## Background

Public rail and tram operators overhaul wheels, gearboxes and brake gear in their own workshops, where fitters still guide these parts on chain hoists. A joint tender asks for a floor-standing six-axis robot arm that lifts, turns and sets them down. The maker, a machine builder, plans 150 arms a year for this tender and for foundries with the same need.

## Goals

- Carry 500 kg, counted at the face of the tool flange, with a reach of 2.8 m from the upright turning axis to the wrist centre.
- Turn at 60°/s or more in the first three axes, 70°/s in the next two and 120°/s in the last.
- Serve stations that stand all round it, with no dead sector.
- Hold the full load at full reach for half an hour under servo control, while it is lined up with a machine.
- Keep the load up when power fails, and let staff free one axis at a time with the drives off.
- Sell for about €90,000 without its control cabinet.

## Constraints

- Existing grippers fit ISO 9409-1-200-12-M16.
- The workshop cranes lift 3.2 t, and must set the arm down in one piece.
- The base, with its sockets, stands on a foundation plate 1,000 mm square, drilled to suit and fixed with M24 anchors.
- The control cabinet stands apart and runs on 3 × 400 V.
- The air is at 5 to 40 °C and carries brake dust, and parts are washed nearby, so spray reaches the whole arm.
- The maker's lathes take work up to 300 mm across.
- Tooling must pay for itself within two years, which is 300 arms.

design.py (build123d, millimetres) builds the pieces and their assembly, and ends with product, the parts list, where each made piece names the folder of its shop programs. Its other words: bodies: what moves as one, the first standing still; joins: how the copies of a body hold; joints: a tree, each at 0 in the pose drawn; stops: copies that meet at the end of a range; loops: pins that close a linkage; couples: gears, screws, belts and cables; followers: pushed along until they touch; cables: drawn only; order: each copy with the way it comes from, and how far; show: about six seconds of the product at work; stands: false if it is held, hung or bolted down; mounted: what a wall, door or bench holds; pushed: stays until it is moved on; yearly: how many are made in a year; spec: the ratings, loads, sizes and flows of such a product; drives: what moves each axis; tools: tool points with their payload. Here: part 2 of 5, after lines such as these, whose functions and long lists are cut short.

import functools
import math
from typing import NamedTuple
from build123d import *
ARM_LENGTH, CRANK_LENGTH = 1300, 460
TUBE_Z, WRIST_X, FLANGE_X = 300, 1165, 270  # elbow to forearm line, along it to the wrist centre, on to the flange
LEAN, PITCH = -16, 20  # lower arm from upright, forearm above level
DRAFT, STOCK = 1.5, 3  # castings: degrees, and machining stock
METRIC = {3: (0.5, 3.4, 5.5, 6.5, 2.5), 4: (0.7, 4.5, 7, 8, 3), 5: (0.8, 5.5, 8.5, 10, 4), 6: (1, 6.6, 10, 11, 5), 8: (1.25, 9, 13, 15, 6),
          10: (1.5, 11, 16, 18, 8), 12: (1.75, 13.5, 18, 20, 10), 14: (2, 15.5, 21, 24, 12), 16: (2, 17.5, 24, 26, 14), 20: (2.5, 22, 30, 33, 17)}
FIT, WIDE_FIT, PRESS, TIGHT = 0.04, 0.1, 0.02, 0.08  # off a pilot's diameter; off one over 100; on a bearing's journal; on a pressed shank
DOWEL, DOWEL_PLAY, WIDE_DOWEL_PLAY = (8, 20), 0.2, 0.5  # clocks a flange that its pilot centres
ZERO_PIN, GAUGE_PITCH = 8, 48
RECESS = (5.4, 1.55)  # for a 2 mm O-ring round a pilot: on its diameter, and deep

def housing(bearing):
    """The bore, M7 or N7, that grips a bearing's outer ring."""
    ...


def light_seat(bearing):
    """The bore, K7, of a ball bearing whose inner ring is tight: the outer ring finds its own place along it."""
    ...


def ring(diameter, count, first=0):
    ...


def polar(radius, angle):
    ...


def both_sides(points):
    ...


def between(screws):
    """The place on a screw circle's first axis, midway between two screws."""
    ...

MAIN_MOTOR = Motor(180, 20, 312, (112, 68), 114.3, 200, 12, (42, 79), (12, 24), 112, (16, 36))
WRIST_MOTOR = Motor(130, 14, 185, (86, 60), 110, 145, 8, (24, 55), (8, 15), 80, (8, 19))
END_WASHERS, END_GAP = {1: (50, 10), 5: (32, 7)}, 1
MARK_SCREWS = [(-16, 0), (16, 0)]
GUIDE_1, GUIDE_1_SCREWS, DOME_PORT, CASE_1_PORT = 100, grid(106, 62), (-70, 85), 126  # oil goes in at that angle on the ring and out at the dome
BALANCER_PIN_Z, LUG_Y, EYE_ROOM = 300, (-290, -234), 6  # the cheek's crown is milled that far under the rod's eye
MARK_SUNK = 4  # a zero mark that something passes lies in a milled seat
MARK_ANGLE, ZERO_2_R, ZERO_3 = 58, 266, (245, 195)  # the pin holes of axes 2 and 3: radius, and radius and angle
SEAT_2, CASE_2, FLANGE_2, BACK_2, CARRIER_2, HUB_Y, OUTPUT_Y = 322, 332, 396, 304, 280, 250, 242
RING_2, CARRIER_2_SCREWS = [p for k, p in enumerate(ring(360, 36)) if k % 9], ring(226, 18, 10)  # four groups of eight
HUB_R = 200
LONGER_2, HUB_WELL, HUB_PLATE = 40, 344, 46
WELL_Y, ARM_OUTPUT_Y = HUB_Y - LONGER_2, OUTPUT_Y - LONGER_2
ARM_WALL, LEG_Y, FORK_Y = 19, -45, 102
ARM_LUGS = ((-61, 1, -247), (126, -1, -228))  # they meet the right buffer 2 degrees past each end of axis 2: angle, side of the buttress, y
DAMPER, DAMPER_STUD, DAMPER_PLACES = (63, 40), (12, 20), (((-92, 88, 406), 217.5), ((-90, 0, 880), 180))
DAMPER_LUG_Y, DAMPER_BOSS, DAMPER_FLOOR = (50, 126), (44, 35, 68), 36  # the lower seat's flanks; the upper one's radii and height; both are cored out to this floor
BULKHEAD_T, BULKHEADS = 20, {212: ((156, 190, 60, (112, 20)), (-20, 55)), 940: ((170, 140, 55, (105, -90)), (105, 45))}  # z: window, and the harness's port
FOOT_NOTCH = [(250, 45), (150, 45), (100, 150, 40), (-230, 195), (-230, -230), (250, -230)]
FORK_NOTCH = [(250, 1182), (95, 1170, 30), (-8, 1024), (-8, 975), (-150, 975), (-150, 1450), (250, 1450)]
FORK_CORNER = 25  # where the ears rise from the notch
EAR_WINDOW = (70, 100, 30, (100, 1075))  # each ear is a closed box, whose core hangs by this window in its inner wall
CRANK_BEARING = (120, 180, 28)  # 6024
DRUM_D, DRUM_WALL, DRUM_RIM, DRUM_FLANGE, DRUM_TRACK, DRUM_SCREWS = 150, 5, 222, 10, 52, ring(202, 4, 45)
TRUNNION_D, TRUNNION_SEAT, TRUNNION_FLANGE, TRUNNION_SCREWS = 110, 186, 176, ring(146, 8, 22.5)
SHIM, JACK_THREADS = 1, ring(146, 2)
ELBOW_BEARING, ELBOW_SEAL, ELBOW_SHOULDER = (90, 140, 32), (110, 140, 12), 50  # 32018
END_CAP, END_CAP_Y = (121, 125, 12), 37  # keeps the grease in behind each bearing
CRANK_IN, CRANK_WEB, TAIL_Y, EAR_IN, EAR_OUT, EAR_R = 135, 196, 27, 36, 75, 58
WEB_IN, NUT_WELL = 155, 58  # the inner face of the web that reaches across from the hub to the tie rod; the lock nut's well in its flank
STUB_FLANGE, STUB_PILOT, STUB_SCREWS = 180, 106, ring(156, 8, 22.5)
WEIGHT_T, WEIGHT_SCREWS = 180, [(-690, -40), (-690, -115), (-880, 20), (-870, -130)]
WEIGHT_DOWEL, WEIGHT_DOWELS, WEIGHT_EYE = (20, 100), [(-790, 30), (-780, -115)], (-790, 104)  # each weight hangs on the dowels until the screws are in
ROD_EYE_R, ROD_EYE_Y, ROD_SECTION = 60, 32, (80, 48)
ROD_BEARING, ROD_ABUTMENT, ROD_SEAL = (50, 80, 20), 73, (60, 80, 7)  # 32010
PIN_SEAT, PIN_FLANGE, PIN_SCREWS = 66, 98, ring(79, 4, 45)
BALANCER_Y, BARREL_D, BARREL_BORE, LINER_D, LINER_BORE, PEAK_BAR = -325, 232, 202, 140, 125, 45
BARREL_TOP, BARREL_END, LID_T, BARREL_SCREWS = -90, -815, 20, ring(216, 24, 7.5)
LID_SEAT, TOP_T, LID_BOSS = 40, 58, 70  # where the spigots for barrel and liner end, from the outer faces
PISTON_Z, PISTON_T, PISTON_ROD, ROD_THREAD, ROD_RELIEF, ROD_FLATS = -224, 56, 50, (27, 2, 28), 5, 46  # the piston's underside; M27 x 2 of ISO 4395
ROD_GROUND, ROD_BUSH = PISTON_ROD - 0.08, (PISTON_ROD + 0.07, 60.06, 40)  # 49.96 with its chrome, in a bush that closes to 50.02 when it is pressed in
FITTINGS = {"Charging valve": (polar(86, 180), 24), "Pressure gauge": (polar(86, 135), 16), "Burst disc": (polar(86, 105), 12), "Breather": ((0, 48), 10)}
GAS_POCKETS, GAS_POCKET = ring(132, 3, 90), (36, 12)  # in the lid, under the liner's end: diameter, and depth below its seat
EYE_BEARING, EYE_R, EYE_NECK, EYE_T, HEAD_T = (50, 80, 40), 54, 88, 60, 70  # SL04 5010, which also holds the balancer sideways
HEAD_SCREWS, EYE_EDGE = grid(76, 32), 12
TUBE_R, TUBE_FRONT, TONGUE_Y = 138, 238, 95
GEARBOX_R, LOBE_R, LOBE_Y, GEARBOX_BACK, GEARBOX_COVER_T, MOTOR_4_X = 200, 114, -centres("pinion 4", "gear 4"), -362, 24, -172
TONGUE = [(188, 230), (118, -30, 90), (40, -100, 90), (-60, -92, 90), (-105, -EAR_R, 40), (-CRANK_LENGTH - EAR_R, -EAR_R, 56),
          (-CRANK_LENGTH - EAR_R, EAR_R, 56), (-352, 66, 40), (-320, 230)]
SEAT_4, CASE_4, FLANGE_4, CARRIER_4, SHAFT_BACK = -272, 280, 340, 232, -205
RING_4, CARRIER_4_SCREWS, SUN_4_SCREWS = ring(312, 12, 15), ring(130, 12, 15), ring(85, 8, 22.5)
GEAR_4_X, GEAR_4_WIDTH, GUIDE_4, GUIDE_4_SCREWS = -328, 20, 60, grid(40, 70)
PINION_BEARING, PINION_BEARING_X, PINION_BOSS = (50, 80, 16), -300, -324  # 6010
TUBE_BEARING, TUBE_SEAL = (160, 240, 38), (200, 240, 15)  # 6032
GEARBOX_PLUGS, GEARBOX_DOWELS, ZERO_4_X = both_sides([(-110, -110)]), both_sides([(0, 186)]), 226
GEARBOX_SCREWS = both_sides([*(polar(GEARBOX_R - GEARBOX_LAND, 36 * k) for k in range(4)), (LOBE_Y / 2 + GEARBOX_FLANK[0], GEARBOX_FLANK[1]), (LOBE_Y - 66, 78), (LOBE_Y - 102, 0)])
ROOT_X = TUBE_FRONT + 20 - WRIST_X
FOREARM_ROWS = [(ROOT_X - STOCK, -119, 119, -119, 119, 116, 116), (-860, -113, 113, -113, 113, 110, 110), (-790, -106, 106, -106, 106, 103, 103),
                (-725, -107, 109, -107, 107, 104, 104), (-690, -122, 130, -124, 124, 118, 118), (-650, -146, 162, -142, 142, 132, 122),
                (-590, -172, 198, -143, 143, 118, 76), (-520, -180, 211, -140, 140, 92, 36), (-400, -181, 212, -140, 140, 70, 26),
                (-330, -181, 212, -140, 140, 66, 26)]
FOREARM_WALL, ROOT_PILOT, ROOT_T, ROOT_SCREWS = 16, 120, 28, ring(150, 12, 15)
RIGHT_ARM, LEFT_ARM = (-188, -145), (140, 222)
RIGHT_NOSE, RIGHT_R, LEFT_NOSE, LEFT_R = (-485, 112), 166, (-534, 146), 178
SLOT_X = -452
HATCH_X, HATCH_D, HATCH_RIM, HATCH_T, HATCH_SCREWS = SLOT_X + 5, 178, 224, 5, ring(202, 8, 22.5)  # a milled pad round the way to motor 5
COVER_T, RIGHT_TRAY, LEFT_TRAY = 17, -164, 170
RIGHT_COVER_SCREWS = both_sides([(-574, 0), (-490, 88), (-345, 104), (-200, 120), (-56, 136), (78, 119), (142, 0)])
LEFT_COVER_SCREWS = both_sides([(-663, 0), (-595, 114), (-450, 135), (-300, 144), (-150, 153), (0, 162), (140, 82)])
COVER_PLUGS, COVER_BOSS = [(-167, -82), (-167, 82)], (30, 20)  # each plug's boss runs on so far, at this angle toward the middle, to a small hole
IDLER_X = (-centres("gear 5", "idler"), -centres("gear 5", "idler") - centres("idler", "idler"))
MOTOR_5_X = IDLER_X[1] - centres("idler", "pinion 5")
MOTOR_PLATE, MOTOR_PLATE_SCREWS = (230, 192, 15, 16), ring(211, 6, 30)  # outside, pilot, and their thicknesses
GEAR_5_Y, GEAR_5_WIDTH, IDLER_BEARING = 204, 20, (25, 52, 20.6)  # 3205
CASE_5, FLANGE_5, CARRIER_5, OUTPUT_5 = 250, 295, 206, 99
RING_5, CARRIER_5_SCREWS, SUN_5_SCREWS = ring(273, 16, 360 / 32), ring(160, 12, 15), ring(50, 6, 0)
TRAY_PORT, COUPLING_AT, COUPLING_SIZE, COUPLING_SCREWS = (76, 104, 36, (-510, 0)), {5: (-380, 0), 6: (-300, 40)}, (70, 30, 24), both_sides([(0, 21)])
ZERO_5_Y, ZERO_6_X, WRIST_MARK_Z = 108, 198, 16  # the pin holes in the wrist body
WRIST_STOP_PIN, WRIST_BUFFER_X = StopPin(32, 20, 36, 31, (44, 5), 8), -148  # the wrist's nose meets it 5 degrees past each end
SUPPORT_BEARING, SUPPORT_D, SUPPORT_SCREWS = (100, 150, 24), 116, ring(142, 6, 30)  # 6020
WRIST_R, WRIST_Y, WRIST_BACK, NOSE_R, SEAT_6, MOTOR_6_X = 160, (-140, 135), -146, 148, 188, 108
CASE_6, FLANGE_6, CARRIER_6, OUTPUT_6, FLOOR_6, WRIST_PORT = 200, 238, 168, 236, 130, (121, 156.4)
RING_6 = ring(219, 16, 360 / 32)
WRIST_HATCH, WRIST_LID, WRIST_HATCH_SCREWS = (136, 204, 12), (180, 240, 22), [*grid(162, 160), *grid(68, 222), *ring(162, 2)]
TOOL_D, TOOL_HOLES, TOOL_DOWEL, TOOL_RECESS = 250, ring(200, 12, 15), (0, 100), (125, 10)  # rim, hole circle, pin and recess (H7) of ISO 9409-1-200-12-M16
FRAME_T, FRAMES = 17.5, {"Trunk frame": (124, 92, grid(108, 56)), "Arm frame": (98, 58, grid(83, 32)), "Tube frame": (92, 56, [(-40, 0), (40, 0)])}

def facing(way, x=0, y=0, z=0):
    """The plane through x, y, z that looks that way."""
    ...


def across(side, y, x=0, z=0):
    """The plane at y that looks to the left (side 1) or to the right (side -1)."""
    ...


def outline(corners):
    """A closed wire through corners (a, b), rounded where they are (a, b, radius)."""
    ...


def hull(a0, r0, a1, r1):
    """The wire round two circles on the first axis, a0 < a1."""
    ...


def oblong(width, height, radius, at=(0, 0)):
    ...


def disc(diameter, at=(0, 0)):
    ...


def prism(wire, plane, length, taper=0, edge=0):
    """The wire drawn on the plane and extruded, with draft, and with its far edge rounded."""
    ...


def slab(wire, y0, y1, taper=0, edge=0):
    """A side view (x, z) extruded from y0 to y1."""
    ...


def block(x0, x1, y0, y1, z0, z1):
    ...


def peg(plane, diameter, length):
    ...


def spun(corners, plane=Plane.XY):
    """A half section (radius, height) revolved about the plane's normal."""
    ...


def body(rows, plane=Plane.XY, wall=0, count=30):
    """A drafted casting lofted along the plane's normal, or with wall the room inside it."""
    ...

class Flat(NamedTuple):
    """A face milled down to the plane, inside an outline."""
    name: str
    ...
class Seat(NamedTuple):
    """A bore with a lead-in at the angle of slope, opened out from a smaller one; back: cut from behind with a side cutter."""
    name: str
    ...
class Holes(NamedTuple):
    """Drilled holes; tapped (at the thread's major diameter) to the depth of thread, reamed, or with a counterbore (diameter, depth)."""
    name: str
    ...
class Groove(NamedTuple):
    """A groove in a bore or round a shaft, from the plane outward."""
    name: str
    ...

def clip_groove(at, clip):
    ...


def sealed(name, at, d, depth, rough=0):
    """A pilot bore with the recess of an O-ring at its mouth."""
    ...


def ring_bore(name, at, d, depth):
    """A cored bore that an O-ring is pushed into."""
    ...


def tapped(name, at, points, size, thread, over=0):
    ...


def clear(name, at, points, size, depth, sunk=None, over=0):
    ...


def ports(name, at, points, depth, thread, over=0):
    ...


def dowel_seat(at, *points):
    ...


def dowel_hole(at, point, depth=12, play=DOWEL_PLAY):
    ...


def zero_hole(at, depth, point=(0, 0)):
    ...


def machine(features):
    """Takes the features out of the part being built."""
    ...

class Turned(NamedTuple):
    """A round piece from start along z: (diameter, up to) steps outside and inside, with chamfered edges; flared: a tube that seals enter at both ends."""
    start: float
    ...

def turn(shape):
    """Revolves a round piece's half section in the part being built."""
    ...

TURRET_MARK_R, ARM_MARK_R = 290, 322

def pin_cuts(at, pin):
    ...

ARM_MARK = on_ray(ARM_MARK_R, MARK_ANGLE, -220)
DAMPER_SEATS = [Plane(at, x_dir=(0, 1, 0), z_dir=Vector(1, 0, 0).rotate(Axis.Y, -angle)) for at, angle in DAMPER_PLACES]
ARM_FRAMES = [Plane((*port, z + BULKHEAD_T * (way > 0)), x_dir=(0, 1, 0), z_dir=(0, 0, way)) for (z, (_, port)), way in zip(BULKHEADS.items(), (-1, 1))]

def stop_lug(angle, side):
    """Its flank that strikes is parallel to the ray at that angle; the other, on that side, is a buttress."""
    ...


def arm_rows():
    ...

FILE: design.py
@functools.cache
def arm_skin():
    with BuildPart() as skin:
        add(body(arm_rows(), count=40))
        add(spun([(0, 150), (HUB_R - 6, 150), (HUB_R - 8, HUB_Y + STOCK, 5), (0, HUB_Y + STOCK)], facing("-Y")))
        for side in (-1, 1):
            add(spun([(0, 170), (101, 170), (99, 202 + STOCK), (0, 202 + STOCK)], across(side, 0, 0, ARM_LENGTH)))
        for angle, side, y in ARM_LUGS:
            add(slab(stop_lug(angle, side), -170, y, DRAFT))
        add(prism(oblong(64, 88, 8, (0, 28)), ARM_MARK.offset(-40), 40, 3))
        low, high = (DAMPER_SEATS[0].from_local_coords((0, b, 0)) for b in (90, -38))
        add(slab(outline([(low.X, low.Z), (high.X, high.Z, 4), (-100, 470, 20), (-15, 560), (-15, low.Z)]), *DAMPER_LUG_Y))
        root, top, tall = DAMPER_BOSS
        add(spun([(0, -tall), (root, -tall), (top, 0, 2), (0, 0)], DAMPER_SEATS[1]))
        add(spun([(0, WELL_Y + STOCK), (HUB_WELL / 2, WELL_Y + STOCK, 5), (HUB_WELL / 2 + 1.5, HUB_Y + 2 * STOCK), (0, HUB_Y + 2 * STOCK)], facing("-Y")), mode=Mode.SUBTRACT)
    return skin.solid()


@functools.cache
def arm_room():
    with BuildPart() as room:
        add(body(arm_rows(), wall=ARM_WALL, count=30))
        add(block(-300, 300, LEG_Y - 40, LEG_Y + 5, -300, 225), mode=Mode.SUBTRACT)
        for z, (window, port) in BULKHEADS.items():
            ways = [prism(wire, Plane.XY.offset(z - 5), BULKHEAD_T + 10) for wire in (oblong(*window), oblong(40, 66, 14, port))]
            add(block(-300, 300, -300, 300, z, z + BULKHEAD_T) - ways, mode=Mode.SUBTRACT)
        back = ARM_OUTPUT_Y - HUB_PLATE
        add(spun([(0, back), (CARRIER_2 / 2, back, 20), (HUB_WELL / 2 + 4, back + 30), (0, back + 30)], facing("-Y")), mode=Mode.SUBTRACT)
        low, high = (DAMPER_SEATS[0].from_local_coords((0, b, -DAMPER_FLOOR)) for b in (80, -32))
        add(slab(outline([(low.X, low.Z), (high.X, high.Z, 8), (10, 552), (10, low.Z)]), DAMPER_LUG_Y[0] + ARM_WALL, DAMPER_LUG_Y[1] - ARM_WALL))
        root, top, tall = DAMPER_BOSS
        add(spun([(0, -tall - 30), (root - 12, -tall - 30), (top - 14, -DAMPER_FLOOR, 8), (0, -DAMPER_FLOOR)], DAMPER_SEATS[1]))
        add(peg(facing("+Y", 0, -220, ARM_LENGTH), 204, 440), mode=Mode.SUBTRACT)
        tab = slab(outline([(170, 50), (182, 8, 6), (196, 8, 6), (204, 50)]), 20, 62)
        add(slab(outline(FOOT_NOTCH), LEG_Y + STOCK, 215) - tab)
        for side in (-1, 1):
            faces = side * FORK_Y, side * (FORK_Y + ARM_WALL)
            add(block(-300, 300, *faces, max(BULKHEADS), 1450) - slab(oblong(*EAR_WINDOW), *faces), mode=Mode.SUBTRACT)
            add(slab(outline(FORK_NOTCH), 0, side * FORK_Y, edge=FORK_CORNER))
        add(peg(facing("+Y", 0, -220, ARM_LENGTH), TRUNNION_D - 2 * STOCK, 440))
        add(spun([(0, 30), (CRANK_BEARING[1] / 2 - STOCK, 30), (CRANK_BEARING[1] / 2 - STOCK, 70), (78, 70), (78, WELL_Y + 15), (0, WELL_Y + 15)], facing("-Y")))
    return room.solid()


def arm_cuts():
    hub, well, output, leg = *(facing("-Y", y=-y) for y in (HUB_Y, WELL_Y, ARM_OUTPUT_Y)), facing("+Y", y=LEG_Y)
    cuts = [Flat("hub face", hub, disc(2 * HUB_R - 8), hole=HUB_WELL), Flat("well's floor", well, disc(HUB_WELL - 12), hole=156),
            Seat("carrier seat", well, CARRIER_2, WELL_Y - ARM_OUTPUT_Y, 156), tapped("carrier screws", output, CARRIER_2_SCREWS, 16, 33),
            Flat("bearing face", leg, disc(DRUM_RIM + 2), hole=CRANK_BEARING[1] - 2 * STOCK), tapped("drum screws", leg, DRUM_SCREWS, 6, 14),
            dowel_seat(output, between(CARRIER_2_SCREWS)),
            Seat("crank bearing seat", leg, light_seat(CRANK_BEARING), CRANK_BEARING[2] + 1.5, 156),  # deeper than the bearing: the two reducers set arm and crank apart
            tapped("zero mark screws", ARM_MARK, MARK_SCREWS, 5, 10), zero_hole(ARM_MARK, 16, (0, ARM_MARK_R - ZERO_2_R)),
            *(tapped("damper thread", at, [(0, 0)], DAMPER_STUD[0], DAMPER_STUD[1] + 4) for at in DAMPER_SEATS),
            *(tapped("frame screws", at, FRAMES["Arm frame"][2], 5, 10) for at in ARM_FRAMES)]
    for side in (-1, 1):
        ear, seat = (across(side, side * y, 0, ARM_LENGTH) for y in (202, TRUNNION_SEAT - SHIM))
        cuts += [Flat("ear face", ear, disc(210), hole=TRUNNION_D - 2 * STOCK), Seat("trunnion recess", ear, TRUNNION_FLANGE + 4, 202 - TRUNNION_SEAT + SHIM, TRUNNION_D - 2 * STOCK),
                 Seat("trunnion bore", seat, TRUNNION_D, TRUNNION_SEAT - FORK_Y + 1, TRUNNION_D - 2 * STOCK), tapped("trunnion screws", seat, TRUNNION_SCREWS, 10, 22)]
    return cuts


def make_lower_arm():
    with BuildPart() as arm:
        add(arm_skin())
        add(arm_room(), mode=Mode.SUBTRACT)
        machine(arm_cuts())
    return arm.part


@functools.cache
def crank_skin():
    side_view = outline([(0, 190), (-290, 92, 200), (-CRANK_LENGTH - 20, EAR_R + 6, 200), (-600, 0, 60), (-905, 128, 30), (-975, 128, 12), (-915, -165, 30),
                         (-660, -150, 60), (-560, -EAR_R - 30, 100), (-400, -EAR_R - 16, 200), (0, -190)])
    plan = outline([(-100, HUB_Y - 4), (-285, HUB_Y - 4, 90), (-470, EAR_OUT + STOCK + 8, 30), (-525, EAR_OUT + STOCK + 8, 10), (-592, TAIL_Y + 2, 10), (-1000, TAIL_Y + 2),
                    (-1000, -TAIL_Y - 2), (-592, -TAIL_Y - 2, 10), (-530, -EAR_OUT - STOCK, 10), (-398, -EAR_OUT - STOCK, 10), (-398, EAR_IN + 6, 10),
                    (-280, WEB_IN, 100), (-100, WEB_IN)])
    with BuildPart() as skin:
        for y in (HUB_Y - 2, -EAR_OUT - 10):
            add(slab(side_view, 0, y, 1))
        add(prism(plan, Plane.XY.offset(-220), 440), mode=Mode.INTERSECT)
        add(peg(facing("+Y", y=CRANK_IN), 2 * HUB_R - 20, HUB_Y - CRANK_IN), mode=Mode.SUBTRACT)
        add(spun([(0, CRANK_WEB - STOCK), (HUB_R - 34, CRANK_WEB - STOCK, 22), (HUB_R - 22, CRANK_IN, 5), (HUB_R + 2, CRANK_IN, 8),
                  (HUB_R - 1, HUB_Y + STOCK), (0, HUB_Y + STOCK)], facing("+Y")))
        add(slab(stop_lug(-151.5, -1), 200, HUB_Y - 6, DRAFT))  # meets the left buffer with the forearm 31 degrees up
    return skin.solid()


@functools.cache
def crank_room():
    with BuildPart() as room:
        add(slab(outline([(-380, -95), (-528, -95, 40), (-528, -10, 30), (-610, 20), (-610, 110), (-380, 110)]), -EAR_IN, EAR_IN))
        add(peg(facing("+Y", y=170), 100, 100))
    return room.part


def fork_cuts(name, well=32):
    """The bores for a tie rod pin, whose flange is on the right."""
    right, left = across(-1, -EAR_OUT, -CRANK_LENGTH), across(1, EAR_OUT, -CRANK_LENGTH)
    return [Flat(f"{name} face", right, disc(112)), Seat("pin flange recess", right, PIN_FLANGE + 2, EAR_OUT - PIN_SEAT),
            Seat("pin bore", across(-1, -PIN_SEAT, -CRANK_LENGTH), ROD_SEAL[0], PIN_SEAT + EAR_OUT + 1),
            tapped("pin screws", across(-1, -PIN_SEAT, -CRANK_LENGTH), PIN_SCREWS, 8, 16), Flat("lock nut face", left, disc(84), well)]


def crank_cuts():
    hub, web = facing("+Y", y=HUB_Y), facing("-Y", y=CRANK_WEB)
    tail = oblong(390, 350, 11, (-795, 0))
    return [Flat("hub face", hub, disc(2 * HUB_R + 6), hole=100), Seat("carrier seat", hub, CARRIER_2, HUB_Y - OUTPUT_Y, 100),
            tapped("carrier screws", facing("+Y", y=OUTPUT_Y), CARRIER_2_SCREWS, 16, 33),
            Flat("stub face", web, disc(STUB_FLANGE + 6), hole=100), Seat("stub pilot", web, STUB_PILOT, 12, 100), tapped("stub screws", web, STUB_SCREWS, 12, 24),
            *fork_cuts("ear", NUT_WELL), Flat("weight face", across(-1, -TAIL_Y), tail, 2), Flat("weight face", across(1, TAIL_Y), tail, 2),
            clear("weight screws", across(-1, -TAIL_Y), WEIGHT_SCREWS, 20, 2 * TAIL_Y), Holes("weight dowels", across(-1, -TAIL_Y), WEIGHT_DOWELS, WEIGHT_DOWEL[0], 2 * TAIL_Y + 3, ream=True),
            dowel_seat(facing("+Y", y=OUTPUT_Y), between(CARRIER_2_SCREWS)), zero_hole(facing("+Y", y=HUB_Y - 4), 16, polar(ZERO_3[0], -ZERO_3[1]))]


def make_crank():
    with BuildPart() as crank:
        add(crank_skin())
        add(crank_room(), mode=Mode.SUBTRACT)
        machine(crank_cuts())
    return crank.part


@functools.cache
def tie_rod_skin():
    deep, wide = ROD_SECTION
    with BuildPart() as skin:
        for side in (-1, 1):
            add(slab(oblong(deep, ARM_LENGTH, 10, (0, ARM_LENGTH / 2)), 0, side * wide / 2, 2 * DRAFT, 8))
        for z in (0, ARM_LENGTH):
            high = ROD_EYE_Y + STOCK
            add(spun([(0, -high), (ROD_EYE_R - 2, -high, 3), (ROD_EYE_R, 0), (ROD_EYE_R - 2, high, 3), (0, high)], facing("+Y", z=z)))
        flats = outline(both_sides([(ROD_EYE_R - 3, 0), (ROD_EYE_R - 4, 50), (4 - ROD_EYE_R, 50), (3 - ROD_EYE_R, 0)]))  # for the vises
        add(prism(flats, Plane.XY.offset(-100), ARM_LENGTH + 200), mode=Mode.INTERSECT)
    return skin.solid()


def tie_rod_room():
    return Compound([peg(facing("+Y", 0, -50, z), 66, 100) for z in (0, ARM_LENGTH)])


def tie_rod_cuts():
    cuts = []
    for side in (-1, 1):
        for z in (0, ARM_LENGTH):
            eye = across(side, side * ROD_EYE_Y, 0, z)
            cuts += [Flat("eye face", eye, disc(126), hole=66), Seat("bearing seat", eye, housing(ROD_BEARING), ROD_EYE_Y - 4, 66)]
    return cuts + [Seat("abutment bore", across(1, 4, 0, z), ROD_ABUTMENT, 9, 66, 0) for z in (0, ARM_LENGTH)]


def make_tie_rod():
    with BuildPart() as rod:
        add(tie_rod_skin())
        add(tie_rod_room(), mode=Mode.SUBTRACT)
        machine(tie_rod_cuts())
    return rod.part


def tube(way, x, y=0):
    return facing(way, x, y, TUBE_Z)


def gearbox_outline(inset=0):
    return hull(LOBE_Y, LOBE_R - inset, 0, GEARBOX_R - inset)


ELBOW_PORT, TUBE_BORE = (-165, 70), 50
# The lobe is cored out up to the ring that carries reducer 4: its wall; the room's width, back and front; the ring's radius along x
LOBE_WALL, LOBE_ROOM, SEAT_RING_4 = 26, (280, -288, -232), [(192, -300), (192, -272), (172, -250), (172, -220)]
TUBE_BOSSES, TUBE_PADS = [(20, -106, 100), (118, -106, 100), (16, -134, 58)], [(145, -38), (146, -8), (176, 2)]  # heights from the forearm line


@functools.cache
def elbow_skin():
    with BuildPart() as skin:
        add(prism(gearbox_outline(), tube("+X", GEARBOX_BACK - STOCK), 158, edge=26))
        add(spun([(0, -260), (GEARBOX_R - 12, -260), (GEARBOX_R - 12, -213, 14), (TUBE_R - 1, -184, 30), (TUBE_R - 1, 190, 100), (TUBE_R + 2, 215, 20),
                  (TUBE_R + 2, TUBE_FRONT + STOCK), (0, TUBE_FRONT + STOCK)], tube("+X", 0)))
        add(spun([(0, -215), (100, -215), (100, -192, 5), (0, -192)], tube("+X", 0, LOBE_Y)))
        add(prism(oblong(WRIST_MOTOR.square + 4, WRIST_MOTOR.square + 4, 18), tube("+X", MOTOR_4_X + STOCK, LOBE_Y), -30))
        with BuildPart(mode=Mode.PRIVATE) as tongue:
            for side in (-1, 1):
                add(slab(outline(TONGUE), 0, side * (TONGUE_Y + STOCK), DRAFT, 10))
            plan = outline(both_sides([(300, 120), (-130, 120), (-395, EAR_OUT + STOCK), (-600, EAR_OUT + STOCK)]))
            add(prism(plan, Plane.XY.offset(-200), 500), mode=Mode.INTERSECT)
        add(tongue.part)
        for x, y, z in TUBE_BOSSES:
            add(spun([(0, -46), (18, -46), (14, 0), (0, 0)], facing("-Y", x, y, TUBE_Z + z)))
        add(slab(oblong(66, 76, 14, (160, TUBE_Z - 17)), -100, -143, 6))
    return skin.solid()


@functools.cache
def elbow_room():
    with BuildPart() as room:
        add(slab(outline([(160, 230), (98, -18, 70), (30, -78, 70), (-150, -36, 30), (-300, -36, 20), (-300, 100, 20), (-264, 102, 10), (-250, 132, 12), (-182, 134, 10), (-150, 230)]), -62, 62))
        add(Rot(0, 15, 0) * prism(oblong(104, 215, 50, (0, -5)), facing("+X", 20), 150))
        add(peg(facing("+Y", y=-120), 186, 240) - block(-200, 200, -END_CAP_Y, END_CAP_Y, -200, 200), mode=Mode.SUBTRACT)
        add(peg(facing("+Y", y=-115), END_CAP[1] - 2 * STOCK, 230))
        add(slab(outline([(60, -125), (60, -20), (-330, -20, 30), (-392, 30, 30), (-392, 85), (-540, 85), (-540, -125)]), -EAR_IN, EAR_IN))
        add(spun([(0, GEARBOX_BACK - 20), (173, GEARBOX_BACK - 20), (173, SEAT_4 - STOCK), (CASE_4 / 2 - STOCK, SEAT_4 - STOCK), (CASE_4 / 2 - STOCK, -246),
                  (144, -246), (144, -212, 5), (116, -196, 20), (116, TUBE_FRONT + 20), (0, TUBE_FRONT + 20)], tube("+X", 0)))
        add(prism(hull(LOBE_Y, 91, -60, 122), tube("+X", GEARBOX_BACK - 18), PINION_BOSS - GEARBOX_BACK + 18))
        add(spun([(0, -330), (34, -330), (34, -290), (66, -290, 8), (66, -215, 8), (52, -205), (52, MOTOR_4_X + 20), (0, MOTOR_4_X + 20)], tube("+X", 0, LOBE_Y)))
        wide, back, front = LOBE_ROOM
        lobe = prism(gearbox_outline(LOBE_WALL), tube("+X", back), front - back) & peg(tube("+X", back, LOBE_Y), wide, front - back)
        add(lobe - spun([(0, SEAT_RING_4[0][1]), *SEAT_RING_4, (0, SEAT_RING_4[-1][1])], tube("+X", 0)))
        for side in (-1, 1):  # cable ports
            add(peg(across(side, 0, *ELBOW_PORT), TUBE_BORE, 125))
    return room.solid()


def elbow_cuts():
    back, front, motor = tube("-X", GEARBOX_BACK), tube("+X", TUBE_FRONT), tube("+X", MOTOR_4_X, LOBE_Y)
    cuts = [Flat("cover face", back, gearbox_outline(-6)), Seat("flange recess", tube("-X", SEAT_4 - STOCK), FLANGE_4 + 4, STOCK, CASE_4 - 2 * STOCK, 0),
            ring_bore("reducer bore", tube("-X", SEAT_4), CASE_4, 27), tapped("reducer screws", tube("-X", SEAT_4), RING_4, 12, 23),
            Seat("pinion bearing seat", tube("-X", PINION_BOSS, LOBE_Y), light_seat(PINION_BEARING), PINION_BEARING_X - PINION_BOSS, 68),
            clip_groove(tube("-X", PINION_BEARING_X - PINION_BEARING[2], LOBE_Y), "DIN 472 80"),
            tapped("cover screws", back, GEARBOX_SCREWS, 8, 18), dowel_seat(back, *GEARBOX_DOWELS), dowel_seat(tube("-X", SEAT_4), between(RING_4)),
            zero_hole(facing("+Z", ZERO_4_X, 0, TUBE_Z + TUBE_R + 2), 10),
            Flat("front face", front, disc(290), hole=232), Seat("bearing and seal bore", front, light_seat(TUBE_BEARING), 56, 232),
            Flat("motor face", motor, oblong(160, 160, 41), hole=104), *sealed("motor pilot", motor, WRIST_MOTOR.pilot, 10, 104), tapped("motor screws", motor, ring(WRIST_MOTOR.circle, 4, 45), 8, 18),
            *(tapped("dress holes", facing("-Y", 0, y, TUBE_Z), [(x, z)], 10, 12) for x, y, z in TUBE_BOSSES), tapped("dress holes", facing("-Y", 0, -143, TUBE_Z), TUBE_PADS, 8, 12), *fork_cuts("lever")]
    for side in (-1, 1):
        ear, cored = across(side, side * TONGUE_Y), END_CAP[1] - 2 * STOCK
        cuts += [Flat("tongue face", ear, disc(180), hole=cored), Seat("elbow bearing seat", ear, housing(ELBOW_BEARING), TONGUE_Y - ELBOW_SHOULDER, cored),
                 Seat("end cap bore", across(side, side * ELBOW_SHOULDER), housing(END_CAP), ELBOW_SHOULDER - END_CAP_Y + 0.5, cored, 0.5)]
    return cuts


def make_elbow_housing():
    with BuildPart() as elbow:
        add(elbow_skin())
        add(elbow_room(), mode=Mode.SUBTRACT)
        machine(elbow_cuts())
    return elbow.part


def fork_outline(side, inset=0):
    (x, nose), radius = (LEFT_NOSE, LEFT_R) if side > 0 else (RIGHT_NOSE, RIGHT_R)
    return hull(x, nose - inset, 0, radius - inset)


NECK_PAD = (-785, 0, 150, 104)
FORK_MARK = Plane((RIGHT_R + 3, RIGHT_ARM[1] - 12, WRIST_MARK_Z), x_dir=(0, 0, 1), z_dir=(1, 0, 0))
WRIST_PIN_SEAT, COUPLING_FLOOR = facing("-Y", WRIST_BUFFER_X, RIGHT_ARM[1] - WRIST_STOP_PIN.grip), facing("-Y", y=RIGHT_TRAY - STOCK)


@functools.cache
def forearm_skin():
    with BuildPart() as skin:
        add(body(FOREARM_ROWS, facing("+X"), count=22))
        add(slab(fork_outline(-1), RIGHT_ARM[0] - STOCK, RIGHT_ARM[1] + 12, edge=8))
        add(slab(fork_outline(1), LEFT_ARM[1] + STOCK, LEFT_ARM[0] - 12, edge=8))
        add(slab(oblong(NECK_PAD[2] + 26, NECK_PAD[3] + 26, 36, NECK_PAD[:2]), -70, -120, 14, 5))
        add(prism(oblong(52, 18, 4), FORK_MARK, -12))
    return skin.solid()


@functools.cache
def forearm_room():
    with BuildPart() as room:
        add(body(FOREARM_ROWS, facing("+X"), FOREARM_WALL, 16))
        add(block(ROOT_X - 20, SLOT_X - 14, RIGHT_ARM[1] + 2, LEFT_ARM[0] + 2, -200, 200) - block(ROOT_X - 30, ROOT_X + ROOT_T + 2, -300, 300, -300, 300), mode=Mode.INTERSECT)
        add(peg(facing("+X", ROOT_X - 20), ROOT_PILOT - 2 * STOCK, 80))
        add(slab(oblong(NECK_PAD[2] - 4, NECK_PAD[3] - 4, 24, NECK_PAD[:2]), -60, -102, 14, 6))  # keeps the wall even behind the neck's pad
        slot = prism(outline([(SLOT_X, RIGHT_ARM[1], 36), (210, RIGHT_ARM[1]), (210, LEFT_ARM[0]), (SLOT_X, LEFT_ARM[0], 36)]), Plane.XY.offset(-200), 400)
        add(slot - peg(facing("-X", HATCH_X + STOCK), HATCH_RIM, 20))
        add(peg(facing("+X", SLOT_X - 30), HATCH_D, 50))
        add(slab(fork_outline(-1, 34), RIGHT_ARM[0] - 20, RIGHT_TRAY - STOCK))
        add(slab(fork_outline(1, 28), LEFT_ARM[1] + 20, LEFT_TRAY + STOCK))
        add(spun([(0, -20), (34, -20), (31, STOCK), (0, STOCK)], WRIST_PIN_SEAT), mode=Mode.SUBTRACT)
        add(slab(oblong(*TRAY_PORT), RIGHT_TRAY - 10, RIGHT_TRAY + 50))
        add(peg(facing("+Y", MOTOR_5_X, LEFT_ARM[0] - 1), MOTOR_PLATE[1] - 2 * STOCK, 50))
        add(peg(facing("+Y", y=RIGHT_TRAY - 10), SUPPORT_D - 2 * STOCK, 50))
        add(peg(facing("+Y", y=LEFT_ARM[0] - 10), CASE_5 - 2 * STOCK, 70))
    return room.solid()

def forearm_cuts():
    root, right, left = facing("-X", ROOT_X), facing("-Y", y=RIGHT_ARM[0]), facing("+Y", y=LEFT_ARM[1])
    right_tray, left_tray, motor = facing("-Y", y=RIGHT_TRAY), facing("+Y", y=LEFT_TRAY), facing("+Y", MOTOR_5_X, LEFT_TRAY)
    return [Flat("root face", root, disc(250), hole=ROOT_PILOT - 2 * STOCK), Seat("root pilot", root, ROOT_PILOT, ROOT_T + 3, ROOT_PILOT - 2 * STOCK),
            Seat("screw seat", facing("-X", ROOT_X + ROOT_T), 174, 4, ROOT_PILOT, 0, -1, back=True), clear("root screws", root, ROOT_SCREWS, 14, ROOT_T),
            Holes("fixture screws' heads", root, ROOT_SCREWS, 20, 8 - STOCK),
            Flat("cover face", right, fork_outline(-1, -6)), tapped("cover screws", right, RIGHT_COVER_SCREWS, 8, 17),
            Flat("support face", right_tray, disc(170), hole=SUPPORT_D - 2 * STOCK), Seat("support bore", right_tray, SUPPORT_D, 20, SUPPORT_D - 2 * STOCK),
            tapped("support screws", right_tray, SUPPORT_SCREWS, 8, 22), *pin_cuts(WRIST_PIN_SEAT, WRIST_STOP_PIN),
            tapped("coupling screws", COUPLING_FLOOR, [(x + a, z + b) for x, z in COUPLING_AT.values() for a, b in COUPLING_SCREWS], 4, 10),
            dowel_hole(root, between(ROOT_SCREWS)), dowel_seat(left_tray, between(RING_5)), tapped("zero mark screws", FORK_MARK, MARK_SCREWS, 5, 10),
            zero_hole(facing("+Z", ZERO_4_X + GAUGE_PITCH - WRIST_X, 0, 117), 10), zero_hole(facing("+Z", 0, ZERO_5_Y + GAUGE_PITCH, LEFT_R), 10),
            Flat("cover face", left, fork_outline(1, -6)), tapped("cover screws", left, LEFT_COVER_SCREWS, 8, 17),
            Flat("gear floor", left_tray, fork_outline(1, 29)), ring_bore("reducer bore", left_tray, CASE_5, 31), tapped("reducer screws", left_tray, RING_5, 10, 16),
            *sealed("motor plate bore", motor, MOTOR_PLATE[1], 31, MOTOR_PLATE[1] - 2 * STOCK), tapped("motor plate screws", motor, MOTOR_PLATE_SCREWS, 8, 17),
            *(Seat("idler pin seat", facing("+Y", x, LEFT_TRAY), 40, 5, lead=0.5) for x in IDLER_X),
            tapped("idler screws", facing("+Y", y=LEFT_TRAY - 5), [(x, 0) for x in IDLER_X], 10, 14.5),
            Flat("hatch face", facing("+X", HATCH_X), disc(HATCH_RIM + 4), hole=HATCH_D), tapped("hatch screws", facing("+X", HATCH_X), HATCH_SCREWS, 6, 12),
            tapped("dress holes", facing("-Y", NECK_PAD[0], -120), [(-50, 0), (50, 0)], 6, 10)]


def make_forearm():
    with BuildPart() as forearm:
        add(forearm_skin())
        add(forearm_room(), mode=Mode.SUBTRACT)
        machine(forearm_cuts())
    return forearm.part


WRIST_PAD = Plane((RIGHT_R + 12, WRIST_Y[0] + 4, WRIST_MARK_Z), x_dir=(0, 0, 1), z_dir=(0, -1, 0))
WRIST_MARK = WRIST_PAD.offset(-MARK_SUNK)


@functools.cache
def wrist_skin():
    right, left = WRIST_Y[0] - STOCK, WRIST_Y[1] + STOCK
    with BuildPart() as skin:
        add(spun([(0, right), (118, right, 6), (122, -118, 10), (WRIST_R, -84, 40), (WRIST_R, left, 8), (0, left)], facing("+Y")))
        with BuildPart(mode=Mode.PRIVATE) as nose:
            add(spun([(0, 10), (NOSE_R + 14, 10), (NOSE_R + 14, 80, 150), (NOSE_R, SEAT_6 - 6, 14), (135, SEAT_6 + 6), (133, OUTPUT_6 - 9), (0, OUTPUT_6 - 9)], facing("+X")))
            add(block(0, 300, WRIST_PAD.origin.Y, left - 4, -200, 200), mode=Mode.INTERSECT)
        add(nose.part)
        add(prism(oblong(60, 52, 5, (0, -18)), WRIST_PAD, -14))  # the zero mark's pad, which runs on to the flange
        add(prism(oblong(186, 244, 24), facing("-X", -60), -WRIST_BACK - 60 + STOCK))
        add(block(WRIST_BACK - STOCK, -200, -200, 200, -200, 200), mode=Mode.SUBTRACT)
    return skin.solid()


@functools.cache
def wrist_room():
    with BuildPart() as room:
        add(slab(disc(2 * WRIST_R - 40), -69, 69) & block(WRIST_BACK + 18, MOTOR_6_X - STOCK, -200, 200, -200, 200))
        add(prism(oblong(*WRIST_HATCH), facing("+X", WRIST_BACK - 20), MOTOR_6_X - STOCK - WRIST_BACK + 20 - 0.5))
        add(spun([(0, 60), (52, 60), (52, FLOOR_6), (CASE_6 / 2 - STOCK, FLOOR_6), (CASE_6 / 2 - STOCK, SEAT_6 + STOCK), (121, SEAT_6 + STOCK), (121, 250), (0, 250)], facing("+X")))
        add(spun([(0, 60), (122, 60), (112, 98, 12), (64, 104), (64, 165), (0, 165)], facing("-Y")))
        add(spun([(0, OUTPUT_5 + STOCK), (CARRIER_5 / 2 - STOCK, OUTPUT_5 + STOCK), (CARRIER_5 / 2 - STOCK, OUTPUT_5 + 7), (130, OUTPUT_5 + 7, 3), (130, 170), (0, 170)], facing("+Y")))
    return room.part


def wrist_cuts():
    front, back, right, motor = facing("+X", SEAT_6), facing("-X", WRIST_BACK), facing("-Y", y=WRIST_Y[0]), facing("-X", MOTOR_6_X)
    return [Seat("flange recess", facing("+X", SEAT_6 + STOCK), FLANGE_6 + 3, STOCK, CASE_6 - 2 * STOCK, 0), ring_bore("reducer bore", front, CASE_6, 56),
            Seat("motor pilot", facing("+X", FLOOR_6), WRIST_MOTOR.pilot, 27, 104, 0), tapped("reducer screws", front, RING_6, 10, 21),
            Flat("hatch face", back, oblong(250, 290, 41)), tapped("hatch screws", back, WRIST_HATCH_SCREWS, 6, 12),
            Flat("motor face", motor, oblong(135, 200, 41), STOCK + 1), tapped("motor screws", motor, ring(WRIST_MOTOR.circle, 4, 45), 8, 13),
            Flat("O-ring recess", motor.offset(-RECESS[1]), disc(WRIST_MOTOR.pilot + RECESS[0]), RECESS[1], 104),
            *(ports("grease port", facing(way, WRIST_PORT[0], 0, side * WRIST_PORT[1]), [(0, 0)], 106, 16, 2) for way, side in (("+Z", 1), ("-Z", -1))),
            Flat("support face", right, disc(250), hole=128), Seat("support bearing seat", right, light_seat(SUPPORT_BEARING), SUPPORT_BEARING[2] + 3.5, 128),  # 1.5 spare: reducer 5 alone sets the wrist
            Flat("hub face", facing("+Y", y=WRIST_Y[1]), disc(330), hole=260), Seat("carrier seat", facing("+Y", y=OUTPUT_5 + 7), CARRIER_5, 7),
            Flat("zero mark's seat", WRIST_MARK, oblong(64, 24, 11), MARK_SUNK), tapped("zero mark screws", WRIST_MARK, MARK_SCREWS, 5, 10),
            tapped("carrier screws", facing("+Y", y=OUTPUT_5), CARRIER_5_SCREWS, 12, 18),
            dowel_seat(facing("+Y", y=OUTPUT_5), between(CARRIER_5_SCREWS)), dowel_seat(front, between(RING_6)),
            zero_hole(facing("+Z", 0, ZERO_5_Y, WRIST_R), 10), zero_hole(facing("+Z", ZERO_6_X, 0, 135), 8)]


def make_wrist_body():
    with BuildPart() as wrist:
        add(wrist_skin())
        add(wrist_room(), mode=Mode.SUBTRACT)
        machine(wrist_cuts())
    return wrist.part


def fork_cover_skin(side):
    with BuildPart() as skin:
        add(prism(fork_outline(side, 6), Plane.XY.offset(-2), COVER_T + 2, 3, 9))
        for x, y in COVER_PLUGS:
            add(prism(Rot(0, 0, -math.copysign(COVER_BOSS[1], y)) * hull(0, 22, COVER_BOSS[0], 13), facing("+Z", x, y, 10), COVER_T - 4, 12, 3))
    return skin.solid()


def fork_cover_room(side):
    return prism(fork_outline(side, 34), Plane.XY.offset(-3), 12, 3, 4)


def fork_cover_cuts(side):
    bosses, (along, inward) = facing("+Z", z=COVER_T + 6), polar(*COVER_BOSS)
    return [Flat("joint face", facing("-Z"), fork_outline(side), 2), clear("screws", facing("+Z", z=COVER_T), LEFT_COVER_SCREWS if side > 0 else RIGHT_COVER_SCREWS, 8, COVER_T, 8),
            ports("grease ports" if side > 0 else "plugged holes", bosses, COVER_PLUGS, 21, 17.5),
            tapped("dress holes", bosses, [(x + along, y - math.copysign(inward, y)) for x, y in COVER_PLUGS], 6, 7)]


def make_right_cover():
    with BuildPart() as cover:
        add(fork_cover_skin(-1))
        add(fork_cover_room(-1), mode=Mode.SUBTRACT)
        machine(fork_cover_cuts(-1))
    return cover.part


def make_left_cover():
    with BuildPart() as cover:
        add(fork_cover_skin(1))
        add(fork_cover_room(1), mode=Mode.SUBTRACT)
        machine(fork_cover_cuts(1))
    return cover.part


def gearbox_cover_skin():
    return prism(gearbox_outline(), Plane.XY.offset(-2), GEARBOX_COVER_T + 2, 2, 14)


def gearbox_cover_room():
    return prism(gearbox_outline(30), Plane.XY.offset(-3), 8, 3, 4)


def gearbox_cover_cuts():
    top = facing("+Z", z=GEARBOX_COVER_T)
    return [Flat("joint face", facing("-Z"), gearbox_outline(-6), 2), Seat("guide tube face", top, 100, 2, lead=0), *sealed("guide tube bore", top.offset(-2), GUIDE_4, 19),
            clear("screws", top, GEARBOX_SCREWS, 8, GEARBOX_COVER_T, 13),
            *(Holes("dowel holes", facing("-Z"), [at], DOWEL[0] + play, 12, ream=True) for at, play in zip(GEARBOX_DOWELS, (FIT, DOWEL_PLAY))),  # one locates, the other clocks
            tapped("guide tube screws", top.offset(-2), GUIDE_4_SCREWS, 6, 9.5), ports("grease ports", top, GEARBOX_PLUGS, 26, 22.5)]


def make_gearbox_cover():
    with BuildPart() as cover:
        add(gearbox_cover_skin())
        add(gearbox_cover_room(), mode=Mode.SUBTRACT)
        machine(gearbox_cover_cuts())
    return cover.part


# ---- Turned pieces, along z
TRUNNION_STEPS = [(ELBOW_BEARING[0] - FIT, ELBOW_SHOULDER + ELBOW_BEARING[2] - TRUNNION_SEAT), (TRUNNION_D - WIDE_FIT, 0), (TRUNNION_FLANGE, 22)]
EYE_SHOULDER = -BALANCER_Y - EYE_BEARING[2] / 2  # where the balancer's bearings begin, from the middle plane
EYE_JOURNAL = EYE_BEARING[2] - 0.2
LEFT_TRUNNION = Turned(ELBOW_SHOULDER - TRUNNION_SEAT, TRUNNION_STEPS)
RIGHT_TRUNNION = Turned(ELBOW_SHOULDER - TRUNNION_SEAT, [*TRUNNION_STEPS, (120, 54), (80, 100), (62, EYE_SHOULDER - TRUNNION_SEAT), (EYE_BEARING[0], EYE_SHOULDER - TRUNNION_SEAT + EYE_JOURNAL)])
BALANCER_PIN = Turned(LUG_Y[0] - LUG_Y[1], [(EYE_BEARING[0] + TIGHT, 0), (62, EYE_SHOULDER + LUG_Y[0]), (EYE_BEARING[0], EYE_SHOULDER + LUG_Y[0] + EYE_JOURNAL)])
PIN_CAP = Turned(0, [(66, 10)], [(METRIC[8][1], 3), (METRIC[8][3], 10)], 0.5)
ROD_RACE = 4 + ROD_BEARING[2]  # the outer faces of the tie rod's bearings, from the middle plane
ROD_PIN = Turned(-14, [(PIN_FLANGE, 0), (ROD_SEAL[0] - FIT, PIN_SEAT - ROD_RACE), (ROD_BEARING[0], PIN_SEAT + 70), (45, PIN_SEAT + 90)])  # ends in M45 x 1.5
PIN_SLEEVE = Turned(0, [(ROD_SEAL[0] - FIT, EAR_OUT + 2 - ROD_RACE)], [(ROD_BEARING[0] + FIT, EAR_OUT + 2 - ROD_RACE)], 0.5)
STUB_END = CRANK_WEB - LEG_Y + CRANK_BEARING[2]
CRANK_STUB = Turned(-10, [(STUB_PILOT - WIDE_FIT, 0), (STUB_FLANGE, 22), (130, CRANK_WEB - LEG_Y), (CRANK_BEARING[0] + PRESS, STUB_END)], [(90, STUB_END)])
BARREL_LENGTH = BARREL_TOP - BARREL_END - 2 * LID_T
BARREL = Turned(0, [(BARREL_D, BARREL_LENGTH)], [(BARREL_BORE, BARREL_LENGTH)], 1.5, flared=True)
LINER_PLAY = 0.2
LINER_LENGTH = BARREL_TOP - BARREL_END - 2 * (LID_SEAT + LINER_PLAY)
LINER = Turned(0, [(LINER_D, LINER_LENGTH)], [(LINER_BORE, LINER_LENGTH)], 1.5, flared=True)
SPIGOTS = [(BARREL_D, LID_T), (BARREL_BORE - 2 * WIDE_FIT, LID_SEAT)]
TOP_PLATE = Turned(0, [*SPIGOTS, (LINER_BORE - WIDE_FIT, TOP_T)])
BARREL_LID = Turned(0, [*SPIGOTS, (LINER_BORE - WIDE_FIT, LID_BOSS)], [(PISTON_ROD + 0.4, LID_BOSS - ROD_BUSH[2]), (60, LID_BOSS)])
ROD_END, PISTON_SCREW = 12, PISTON_T - 20.5
PISTON = Turned(0, [(LINER_BORE - 0.6, PISTON_T)], [(PISTON_ROD, ROD_END), (METRIC[20][1], PISTON_SCREW), (METRIC[20][3], PISTON_T)])
BALANCER_LENGTH = round(math.dist((0, BALANCER_PIN_Z), polar(ARM_LENGTH, 90 - LEAN)))
ROD_LENGTH = BALANCER_LENGTH - EYE_NECK + PISTON_Z + ROD_END
BARREL_RING_Z, LINER_RING_Z, ROD_RING_Z = (LID_T + LID_SEAT) / 2, (LID_SEAT + TOP_T) / 2, ROD_END / 2
BARREL_GROOVE, LINER_GROOVE = (Groove("O-ring groove", facing("+Z", z=z - 2.8), (d, d - 6, 5.6)) for d, z in ((BARREL_BORE, BARREL_RING_Z), (LINER_BORE, LINER_RING_Z)))
ROD_GROOVE = Groove("O-ring groove", facing("+Z", z=ROD_RING_Z - 1.4), (PISTON_ROD, PISTON_ROD + 3, 2.8))
SEAL_GROOVES = {"Rod wiper": Groove("wiper groove, ISO 6195", facing("+Z", z=4), (PISTON_ROD, 58, 5)), "Gland seal": Groove("seal groove, ISO 5597", facing("+Z", z=15), (PISTON_ROD, 60, 8)),
                "Guide band": Groove("band groove", facing("+Z", z=26), (LINER_BORE, 122, 15)),
                **{name: Groove("seal groove, ISO 7425", facing("+Z", z=z), (LINER_BORE, 109.5, 6.3)) for name, z in (("Piston seal", 5), ("Upper piston seal", 45))}}
GREASE_GROOVE = Groove("grease chamber", facing("+Z", z=15), (LINER_BORE, 110, 8))
GUIDE_TUBE_1 = Turned(-8, [(140, 0), (GUIDE_1 - 0.1, 225)], [(88, 225)], 2)
GUIDE_TUBE_4 = Turned(-8, [(96, 0), (GUIDE_4 - 0.1, 185)], [(TUBE_BORE, 185)], 1.5)
SHAFT_FRONT = ROOT_X + WRIST_X
TUBE_BEARING_X = TUBE_FRONT - 54
FOREARM_SHAFT = Turned(SHAFT_BACK, [(158 - WIDE_FIT, TUBE_BEARING_X - 6), (TUBE_BEARING[0] + PRESS, TUBE_BEARING_X + TUBE_BEARING[2]), (TUBE_SEAL[0], TUBE_FRONT + 3),
                                    (254, SHAFT_FRONT), (ROOT_PILOT - WIDE_FIT, SHAFT_FRONT + 6)], [(100, SHAFT_FRONT + 6)])
SUPPORT_END = WRIST_Y[0] - RIGHT_TRAY + 2 + SUPPORT_BEARING[2]
WRIST_SUPPORT = Turned(-12, [(164, 0), (SUPPORT_D - WIDE_FIT, SUPPORT_END - SUPPORT_BEARING[2]), (SUPPORT_BEARING[0] + PRESS, SUPPORT_END)], [(76, SUPPORT_END)], 1.5)
MOTOR_RING = Turned(-MOTOR_PLATE[3], [(MOTOR_PLATE[1] - WIDE_FIT, 0), (MOTOR_PLATE[0], MOTOR_PLATE[2])], 
                    [(WRIST_MOTOR.pilot + RECESS[0], RECESS[1] - MOTOR_PLATE[3]), (WRIST_MOTOR.pilot, MOTOR_PLATE[2])], 0.3)
IDLER_HUB, IDLER_SEAT = 12, -9
IDLER_SHOULDER = GEAR_5_Y + IDLER_SEAT - LEFT_TRAY
IDLER_PIN = Turned(-4.5, [(40 - FIT, 0), (48, 6), (32, IDLER_SHOULDER), (IDLER_BEARING[0], IDLER_SHOULDER + IDLER_BEARING[2] - 0.2)],
                   [(METRIC[10][1], IDLER_SHOULDER + IDLER_BEARING[2] - 0.2)], 0.5)
TOOL_BACK = FLANGE_X - 38
TOOL_FLANGE = Turned(0, [(TOOL_D, FLANGE_X - TOOL_BACK)], [(CARRIER_6, OUTPUT_6 - TOOL_BACK), (0, FLANGE_X - TOOL_BACK)])


def trunnion_cuts(pin_end=None):
    flange = facing("+Z", z=22)
    cuts = [clear("screws", flange, TRUNNION_SCREWS, 10, 22, 11), tapped("jacking threads", flange, JACK_THREADS, 10, 25)]
    return cuts + cap_cuts(pin_end) if pin_end else cuts


def cap_cuts(pin):
    return [tapped("cap screw", facing("+Z", z=pin.outside[-1][1]), [(0, 0)], 8, 20)]


def make_left_trunnion():
    with BuildPart() as trunnion:
        turn(LEFT_TRUNNION)
        machine(trunnion_cuts())
    return trunnion.part


def make_right_trunnion():
    with BuildPart() as trunnion:
        turn(RIGHT_TRUNNION)
        machine(trunnion_cuts(RIGHT_TRUNNION))
    return trunnion.part


def make_balancer_pin():
    with BuildPart() as pin:
        turn(BALANCER_PIN)
        machine(cap_cuts(BALANCER_PIN))
    return pin.part


def make_pin_cap():
    with BuildPart() as cap:
        turn(PIN_CAP)
    return cap.part


def rod_pin_cuts():
    return [clear("screws", facing("-Z", z=ROD_PIN.start), PIN_SCREWS, 8, -ROD_PIN.start, 8)]


def make_rod_pin():
    with BuildPart() as pin:
        turn(ROD_PIN)
        machine(rod_pin_cuts())
    return pin.part


def make_pin_sleeve():
    with BuildPart() as sleeve:
        turn(PIN_SLEEVE)
    return sleeve.part


def crank_stub_cuts():
    return [clear("screws", facing("-Z"), STUB_SCREWS, 12, 22)]


def make_crank_stub():
    with BuildPart() as stub:
        turn(CRANK_STUB)
        machine(crank_stub_cuts())
    return stub.part


def barrel_cuts():
    return [tapped("lid screws", at, BARREL_SCREWS, 6, 15) for at in (facing("-Z"), facing("+Z", z=BARREL_LENGTH))]


def make_balancer_barrel():
    with BuildPart() as tube_:
        turn(BARREL)
        machine(barrel_cuts())
    return tube_.part


def make_barrel_liner():
    with BuildPart() as liner:
        turn(LINER)
    return liner.part


def rim_screws():
    return clear("rim screws", facing("-Z"), BARREL_SCREWS, 6, LID_T, 7)


def top_cuts():
    return [clear("head screws", facing("+Z", z=TOP_T), HEAD_SCREWS, 16, TOP_T, 24), rim_screws(), BARREL_GROOVE, LINER_GROOVE,
            *(ports("port", facing("-Z"), [at], (TOP_T if math.hypot(*at) < LINER_BORE / 2 else LID_SEAT) + 1, 14) for at, _ in FITTINGS.values())]


def make_barrel_top():
    with BuildPart() as plate:
        turn(TOP_PLATE)
        machine(top_cuts())
    return plate.part


def gas_pockets():
    """Gas and oil pass under the liner's end, so its bore is unbroken."""
    return [Seat("gas pocket", facing("+Z", *at, LID_BOSS), GAS_POCKET[0], LID_BOSS - LID_SEAT + GAS_POCKET[1], lead=0) for at in GAS_POCKETS]


def make_barrel_lid():
    with BuildPart() as lid:
        turn(BARREL_LID)
        machine([rim_screws(), BARREL_GROOVE, SEAL_GROOVES["Rod wiper"], SEAL_GROOVES["Gland seal"], *gas_pockets()])
    return lid.part


def make_piston():
    with BuildPart() as piston:
        turn(PISTON)
        machine([ROD_GROOVE, GREASE_GROOVE, *(SEAL_GROOVES[name] for name in ("Piston seal", "Guide band", "Upper piston seal"))])
    return piston.part


def piston_rod(diameter):
    """From its shoulder, which is drawn tight against the eye, with thread lock."""
    return Turned(-ROD_THREAD[2], [(ROD_THREAD[0], 0), (diameter, ROD_LENGTH)], edge=1.5)


def piston_rod_cuts():
    flats = [Flat("spanner flat", facing(way, side * ROD_FLATS / 2, 0, 18), oblong(70, 24, 11), 2) for way, side in (("+X", 1), ("-X", -1))]
    return [tapped("piston screw", facing("+Z", z=ROD_LENGTH), [(0, 0)], 20, 42), Groove("thread relief", facing("+Z", z=-ROD_RELIEF), (PISTON_ROD, 24, ROD_RELIEF)), *flats]


def make_piston_rod():
    with BuildPart() as rod:
        turn(piston_rod(ROD_GROUND))
        machine(piston_rod_cuts())
    return rod.part


def guide_tube_cuts(axis):
    screws, frame = (GUIDE_1_SCREWS, [p[::-1] for p in FRAMES["Trunk frame"][2]]) if axis == 1 else (GUIDE_4_SCREWS, FRAMES["Tube frame"][2])
    return [clear("screws", facing("-Z", z=-8), screws, 6, 8), tapped("frame screws", facing("-Z", z=-8), frame, 5, 10)]


def make_guide_tube_1():
    with BuildPart() as guide:
        turn(GUIDE_TUBE_1)
        machine(guide_tube_cuts(1))
    return guide.part


def make_guide_tube_4():
    with BuildPart() as guide:
        turn(GUIDE_TUBE_4)
        machine(guide_tube_cuts(4))
    return guide.part


def forearm_shaft_cuts():
    back, front = facing("-Z", z=SHAFT_BACK), facing("+Z", z=SHAFT_FRONT)
    return [tapped("carrier screws", back, CARRIER_4_SCREWS, 14, 24), tapped("forearm screws", front, ROOT_SCREWS, 14, 25),
            dowel_seat(back, between(CARRIER_4_SCREWS)), dowel_seat(front, between(ROOT_SCREWS))]


def make_forearm_shaft():
    with BuildPart() as shaft:
        turn(FOREARM_SHAFT)
        machine(forearm_shaft_cuts())
    return shaft.part


def wrist_support_cuts():
    return [clear("screws", facing("-Z", z=WRIST_SUPPORT.start), SUPPORT_SCREWS, 8, -WRIST_SUPPORT.start)]


def make_wrist_support():
    with BuildPart() as support:
        turn(WRIST_SUPPORT)
        machine(wrist_support_cuts())
    return support.part


def motor_ring_cuts():
    return [clear("rim screws", facing("+Z", z=MOTOR_PLATE[2]), MOTOR_PLATE_SCREWS, 8, MOTOR_PLATE[2]),
            tapped("motor screws", facing("-Z", z=MOTOR_RING.start), ring(WRIST_MOTOR.circle, 4, 45), 8, 13)]


def make_motor_ring():
    with BuildPart() as plate:
        turn(MOTOR_RING)
        machine(motor_ring_cuts())
    return plate.part


def make_idler_pin():
    with BuildPart() as pin:
        turn(IDLER_PIN)
    return pin.part


def end_washer(axis):
    (d, thick), motor = END_WASHERS[axis], MAIN_MOTOR if axis == 1 else WRIST_MOTOR
    return Turned(0, [(d, thick)], [(METRIC[motor.centre[0]][1], thick)], 0.5)


def make_end_washer(axis):
    with BuildPart() as washer:
        turn(end_washer(axis))
    return washer.part


def stop_pin(pin):
    """The blank from its free end, and the neck behind the lip that keeps the sleeve on."""
    blank = Turned(0, [(pin.shank - 1, pin.reach), (pin.shank + 2 * PRESS, pin.reach + pin.grip), (pin.head[0], pin.reach + pin.grip + pin.head[1])], edge=0.5)
    return blank, Groove("sleeve's neck", facing("+Z", z=3), (pin.shank - 1, pin.nose, pin.reach - 4))


def make_stop_pin(sizes):
    blank, neck = stop_pin(sizes)
    with BuildPart() as pin:
        turn(blank)
        machine([neck])
    return pin.part
